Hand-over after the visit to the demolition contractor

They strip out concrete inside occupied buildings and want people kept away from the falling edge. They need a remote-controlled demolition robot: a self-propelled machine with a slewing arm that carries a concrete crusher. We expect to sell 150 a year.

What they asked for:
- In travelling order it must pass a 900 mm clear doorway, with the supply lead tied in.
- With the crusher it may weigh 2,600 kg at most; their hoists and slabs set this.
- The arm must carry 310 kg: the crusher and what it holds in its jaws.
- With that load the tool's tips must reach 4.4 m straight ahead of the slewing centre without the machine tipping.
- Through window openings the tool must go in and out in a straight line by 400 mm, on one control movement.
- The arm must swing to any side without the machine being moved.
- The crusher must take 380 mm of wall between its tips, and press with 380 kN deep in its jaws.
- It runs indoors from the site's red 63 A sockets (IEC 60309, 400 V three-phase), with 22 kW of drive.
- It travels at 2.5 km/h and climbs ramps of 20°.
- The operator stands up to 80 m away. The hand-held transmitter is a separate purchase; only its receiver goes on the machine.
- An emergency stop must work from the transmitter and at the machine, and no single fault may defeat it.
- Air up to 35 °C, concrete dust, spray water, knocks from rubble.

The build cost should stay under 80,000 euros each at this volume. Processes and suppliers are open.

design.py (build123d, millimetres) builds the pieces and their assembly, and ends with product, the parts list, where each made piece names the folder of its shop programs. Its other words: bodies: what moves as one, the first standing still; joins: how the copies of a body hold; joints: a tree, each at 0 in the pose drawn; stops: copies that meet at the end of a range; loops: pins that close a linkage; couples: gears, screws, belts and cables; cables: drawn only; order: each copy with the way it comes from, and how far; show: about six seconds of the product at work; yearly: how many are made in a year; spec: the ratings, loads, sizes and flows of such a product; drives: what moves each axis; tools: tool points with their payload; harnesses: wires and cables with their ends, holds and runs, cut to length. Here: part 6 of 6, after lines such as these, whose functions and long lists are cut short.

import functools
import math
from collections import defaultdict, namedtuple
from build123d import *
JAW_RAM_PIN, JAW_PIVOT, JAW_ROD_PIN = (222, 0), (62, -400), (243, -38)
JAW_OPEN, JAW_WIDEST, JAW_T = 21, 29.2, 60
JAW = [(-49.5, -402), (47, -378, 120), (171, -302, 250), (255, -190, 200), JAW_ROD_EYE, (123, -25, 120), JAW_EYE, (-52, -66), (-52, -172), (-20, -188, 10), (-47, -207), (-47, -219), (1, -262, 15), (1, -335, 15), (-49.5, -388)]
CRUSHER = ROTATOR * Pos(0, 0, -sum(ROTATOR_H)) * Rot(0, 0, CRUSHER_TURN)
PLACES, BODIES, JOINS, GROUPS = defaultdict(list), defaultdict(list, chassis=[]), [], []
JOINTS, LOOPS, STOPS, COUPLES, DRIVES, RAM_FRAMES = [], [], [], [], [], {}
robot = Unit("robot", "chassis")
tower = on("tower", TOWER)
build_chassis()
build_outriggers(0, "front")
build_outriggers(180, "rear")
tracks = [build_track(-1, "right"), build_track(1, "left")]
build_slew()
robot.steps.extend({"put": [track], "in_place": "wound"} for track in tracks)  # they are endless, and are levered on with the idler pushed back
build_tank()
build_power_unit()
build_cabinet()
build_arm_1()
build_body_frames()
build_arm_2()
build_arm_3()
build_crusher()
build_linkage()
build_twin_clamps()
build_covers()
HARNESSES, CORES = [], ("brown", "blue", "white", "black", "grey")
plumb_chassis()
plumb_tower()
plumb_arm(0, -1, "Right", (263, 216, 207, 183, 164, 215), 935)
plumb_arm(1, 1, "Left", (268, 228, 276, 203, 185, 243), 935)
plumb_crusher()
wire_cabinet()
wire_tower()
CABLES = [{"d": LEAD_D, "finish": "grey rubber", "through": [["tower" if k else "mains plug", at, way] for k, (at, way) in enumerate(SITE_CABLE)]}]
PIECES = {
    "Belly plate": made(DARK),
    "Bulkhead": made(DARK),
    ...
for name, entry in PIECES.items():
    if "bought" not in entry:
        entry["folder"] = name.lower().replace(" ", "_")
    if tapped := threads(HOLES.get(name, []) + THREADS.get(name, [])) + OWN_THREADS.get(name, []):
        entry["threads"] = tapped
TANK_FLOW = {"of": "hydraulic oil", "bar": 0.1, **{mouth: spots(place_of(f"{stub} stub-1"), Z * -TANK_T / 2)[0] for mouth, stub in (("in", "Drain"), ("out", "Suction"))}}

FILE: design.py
product = {
    "name": "Remote-controlled demolition robot with concrete crusher",
    "yearly": 150,
    "pieces": PIECES,
    "bodies": BODIES,
    "joins": JOINS,
    "joints": JOINTS,
    "stops": STOPS,
    "loops": LOOPS,
    "couples": COUPLES,
    "drives": DRIVES,
    # The hitch takes tools to 310 kg: the 274 kg crusher and 36 kg in its jaws.
    # With that load it just stands at full reach (4.9 m) over its ends. Over its sides the operator must keep it under 4.1 m
    # with arm 1 leaning back, and under 3.1 m with arm 1 right forward, or it tips.
    "tools": [{"on": "Crusher head-1", "at": list((CRUSHER * Pos(0, 0, JAW_PIVOT[1] + JAW[0][1])).position), "payload_kg": 36}],
    "harnesses": HARNESSES,
    "cables": CABLES,
    "order": GROUPS + robot.steps,
    "show": [
        {"move": {"arm 2": 22, "arm 3": 10, "tilt": 25, "front jaw": 8, "rear jaw": 8}, "seconds": 1.2},
        {"move": {"slew": 40, "arm 1": -40, "arm 2": 50, "telescope": 450, "arm 3": 20, "tilt": 55, "crusher turn": 100}, "seconds": 2},
        {"move": {"front jaw": -JAW_OPEN, "rear jaw": -JAW_OPEN}, "seconds": 0.8},
        {"move": {"slew": 0, "arm 1": 0, "arm 2": 0, "telescope": 0, "arm 3": 0, "tilt": 0, "crusher turn": 0}, "seconds": 2},
        {"move": {"front jaw": 0, "rear jaw": 0, "left track": 360, "right track": 360}, "seconds": 0.8},
    ],
    # 2,020 kg telescopic carrier with its oil, and 274 kg crusher
    "spec": {"grams": 2294000, "volts": 400, "watts": 22000, "flows": [TANK_FLOW]},
}
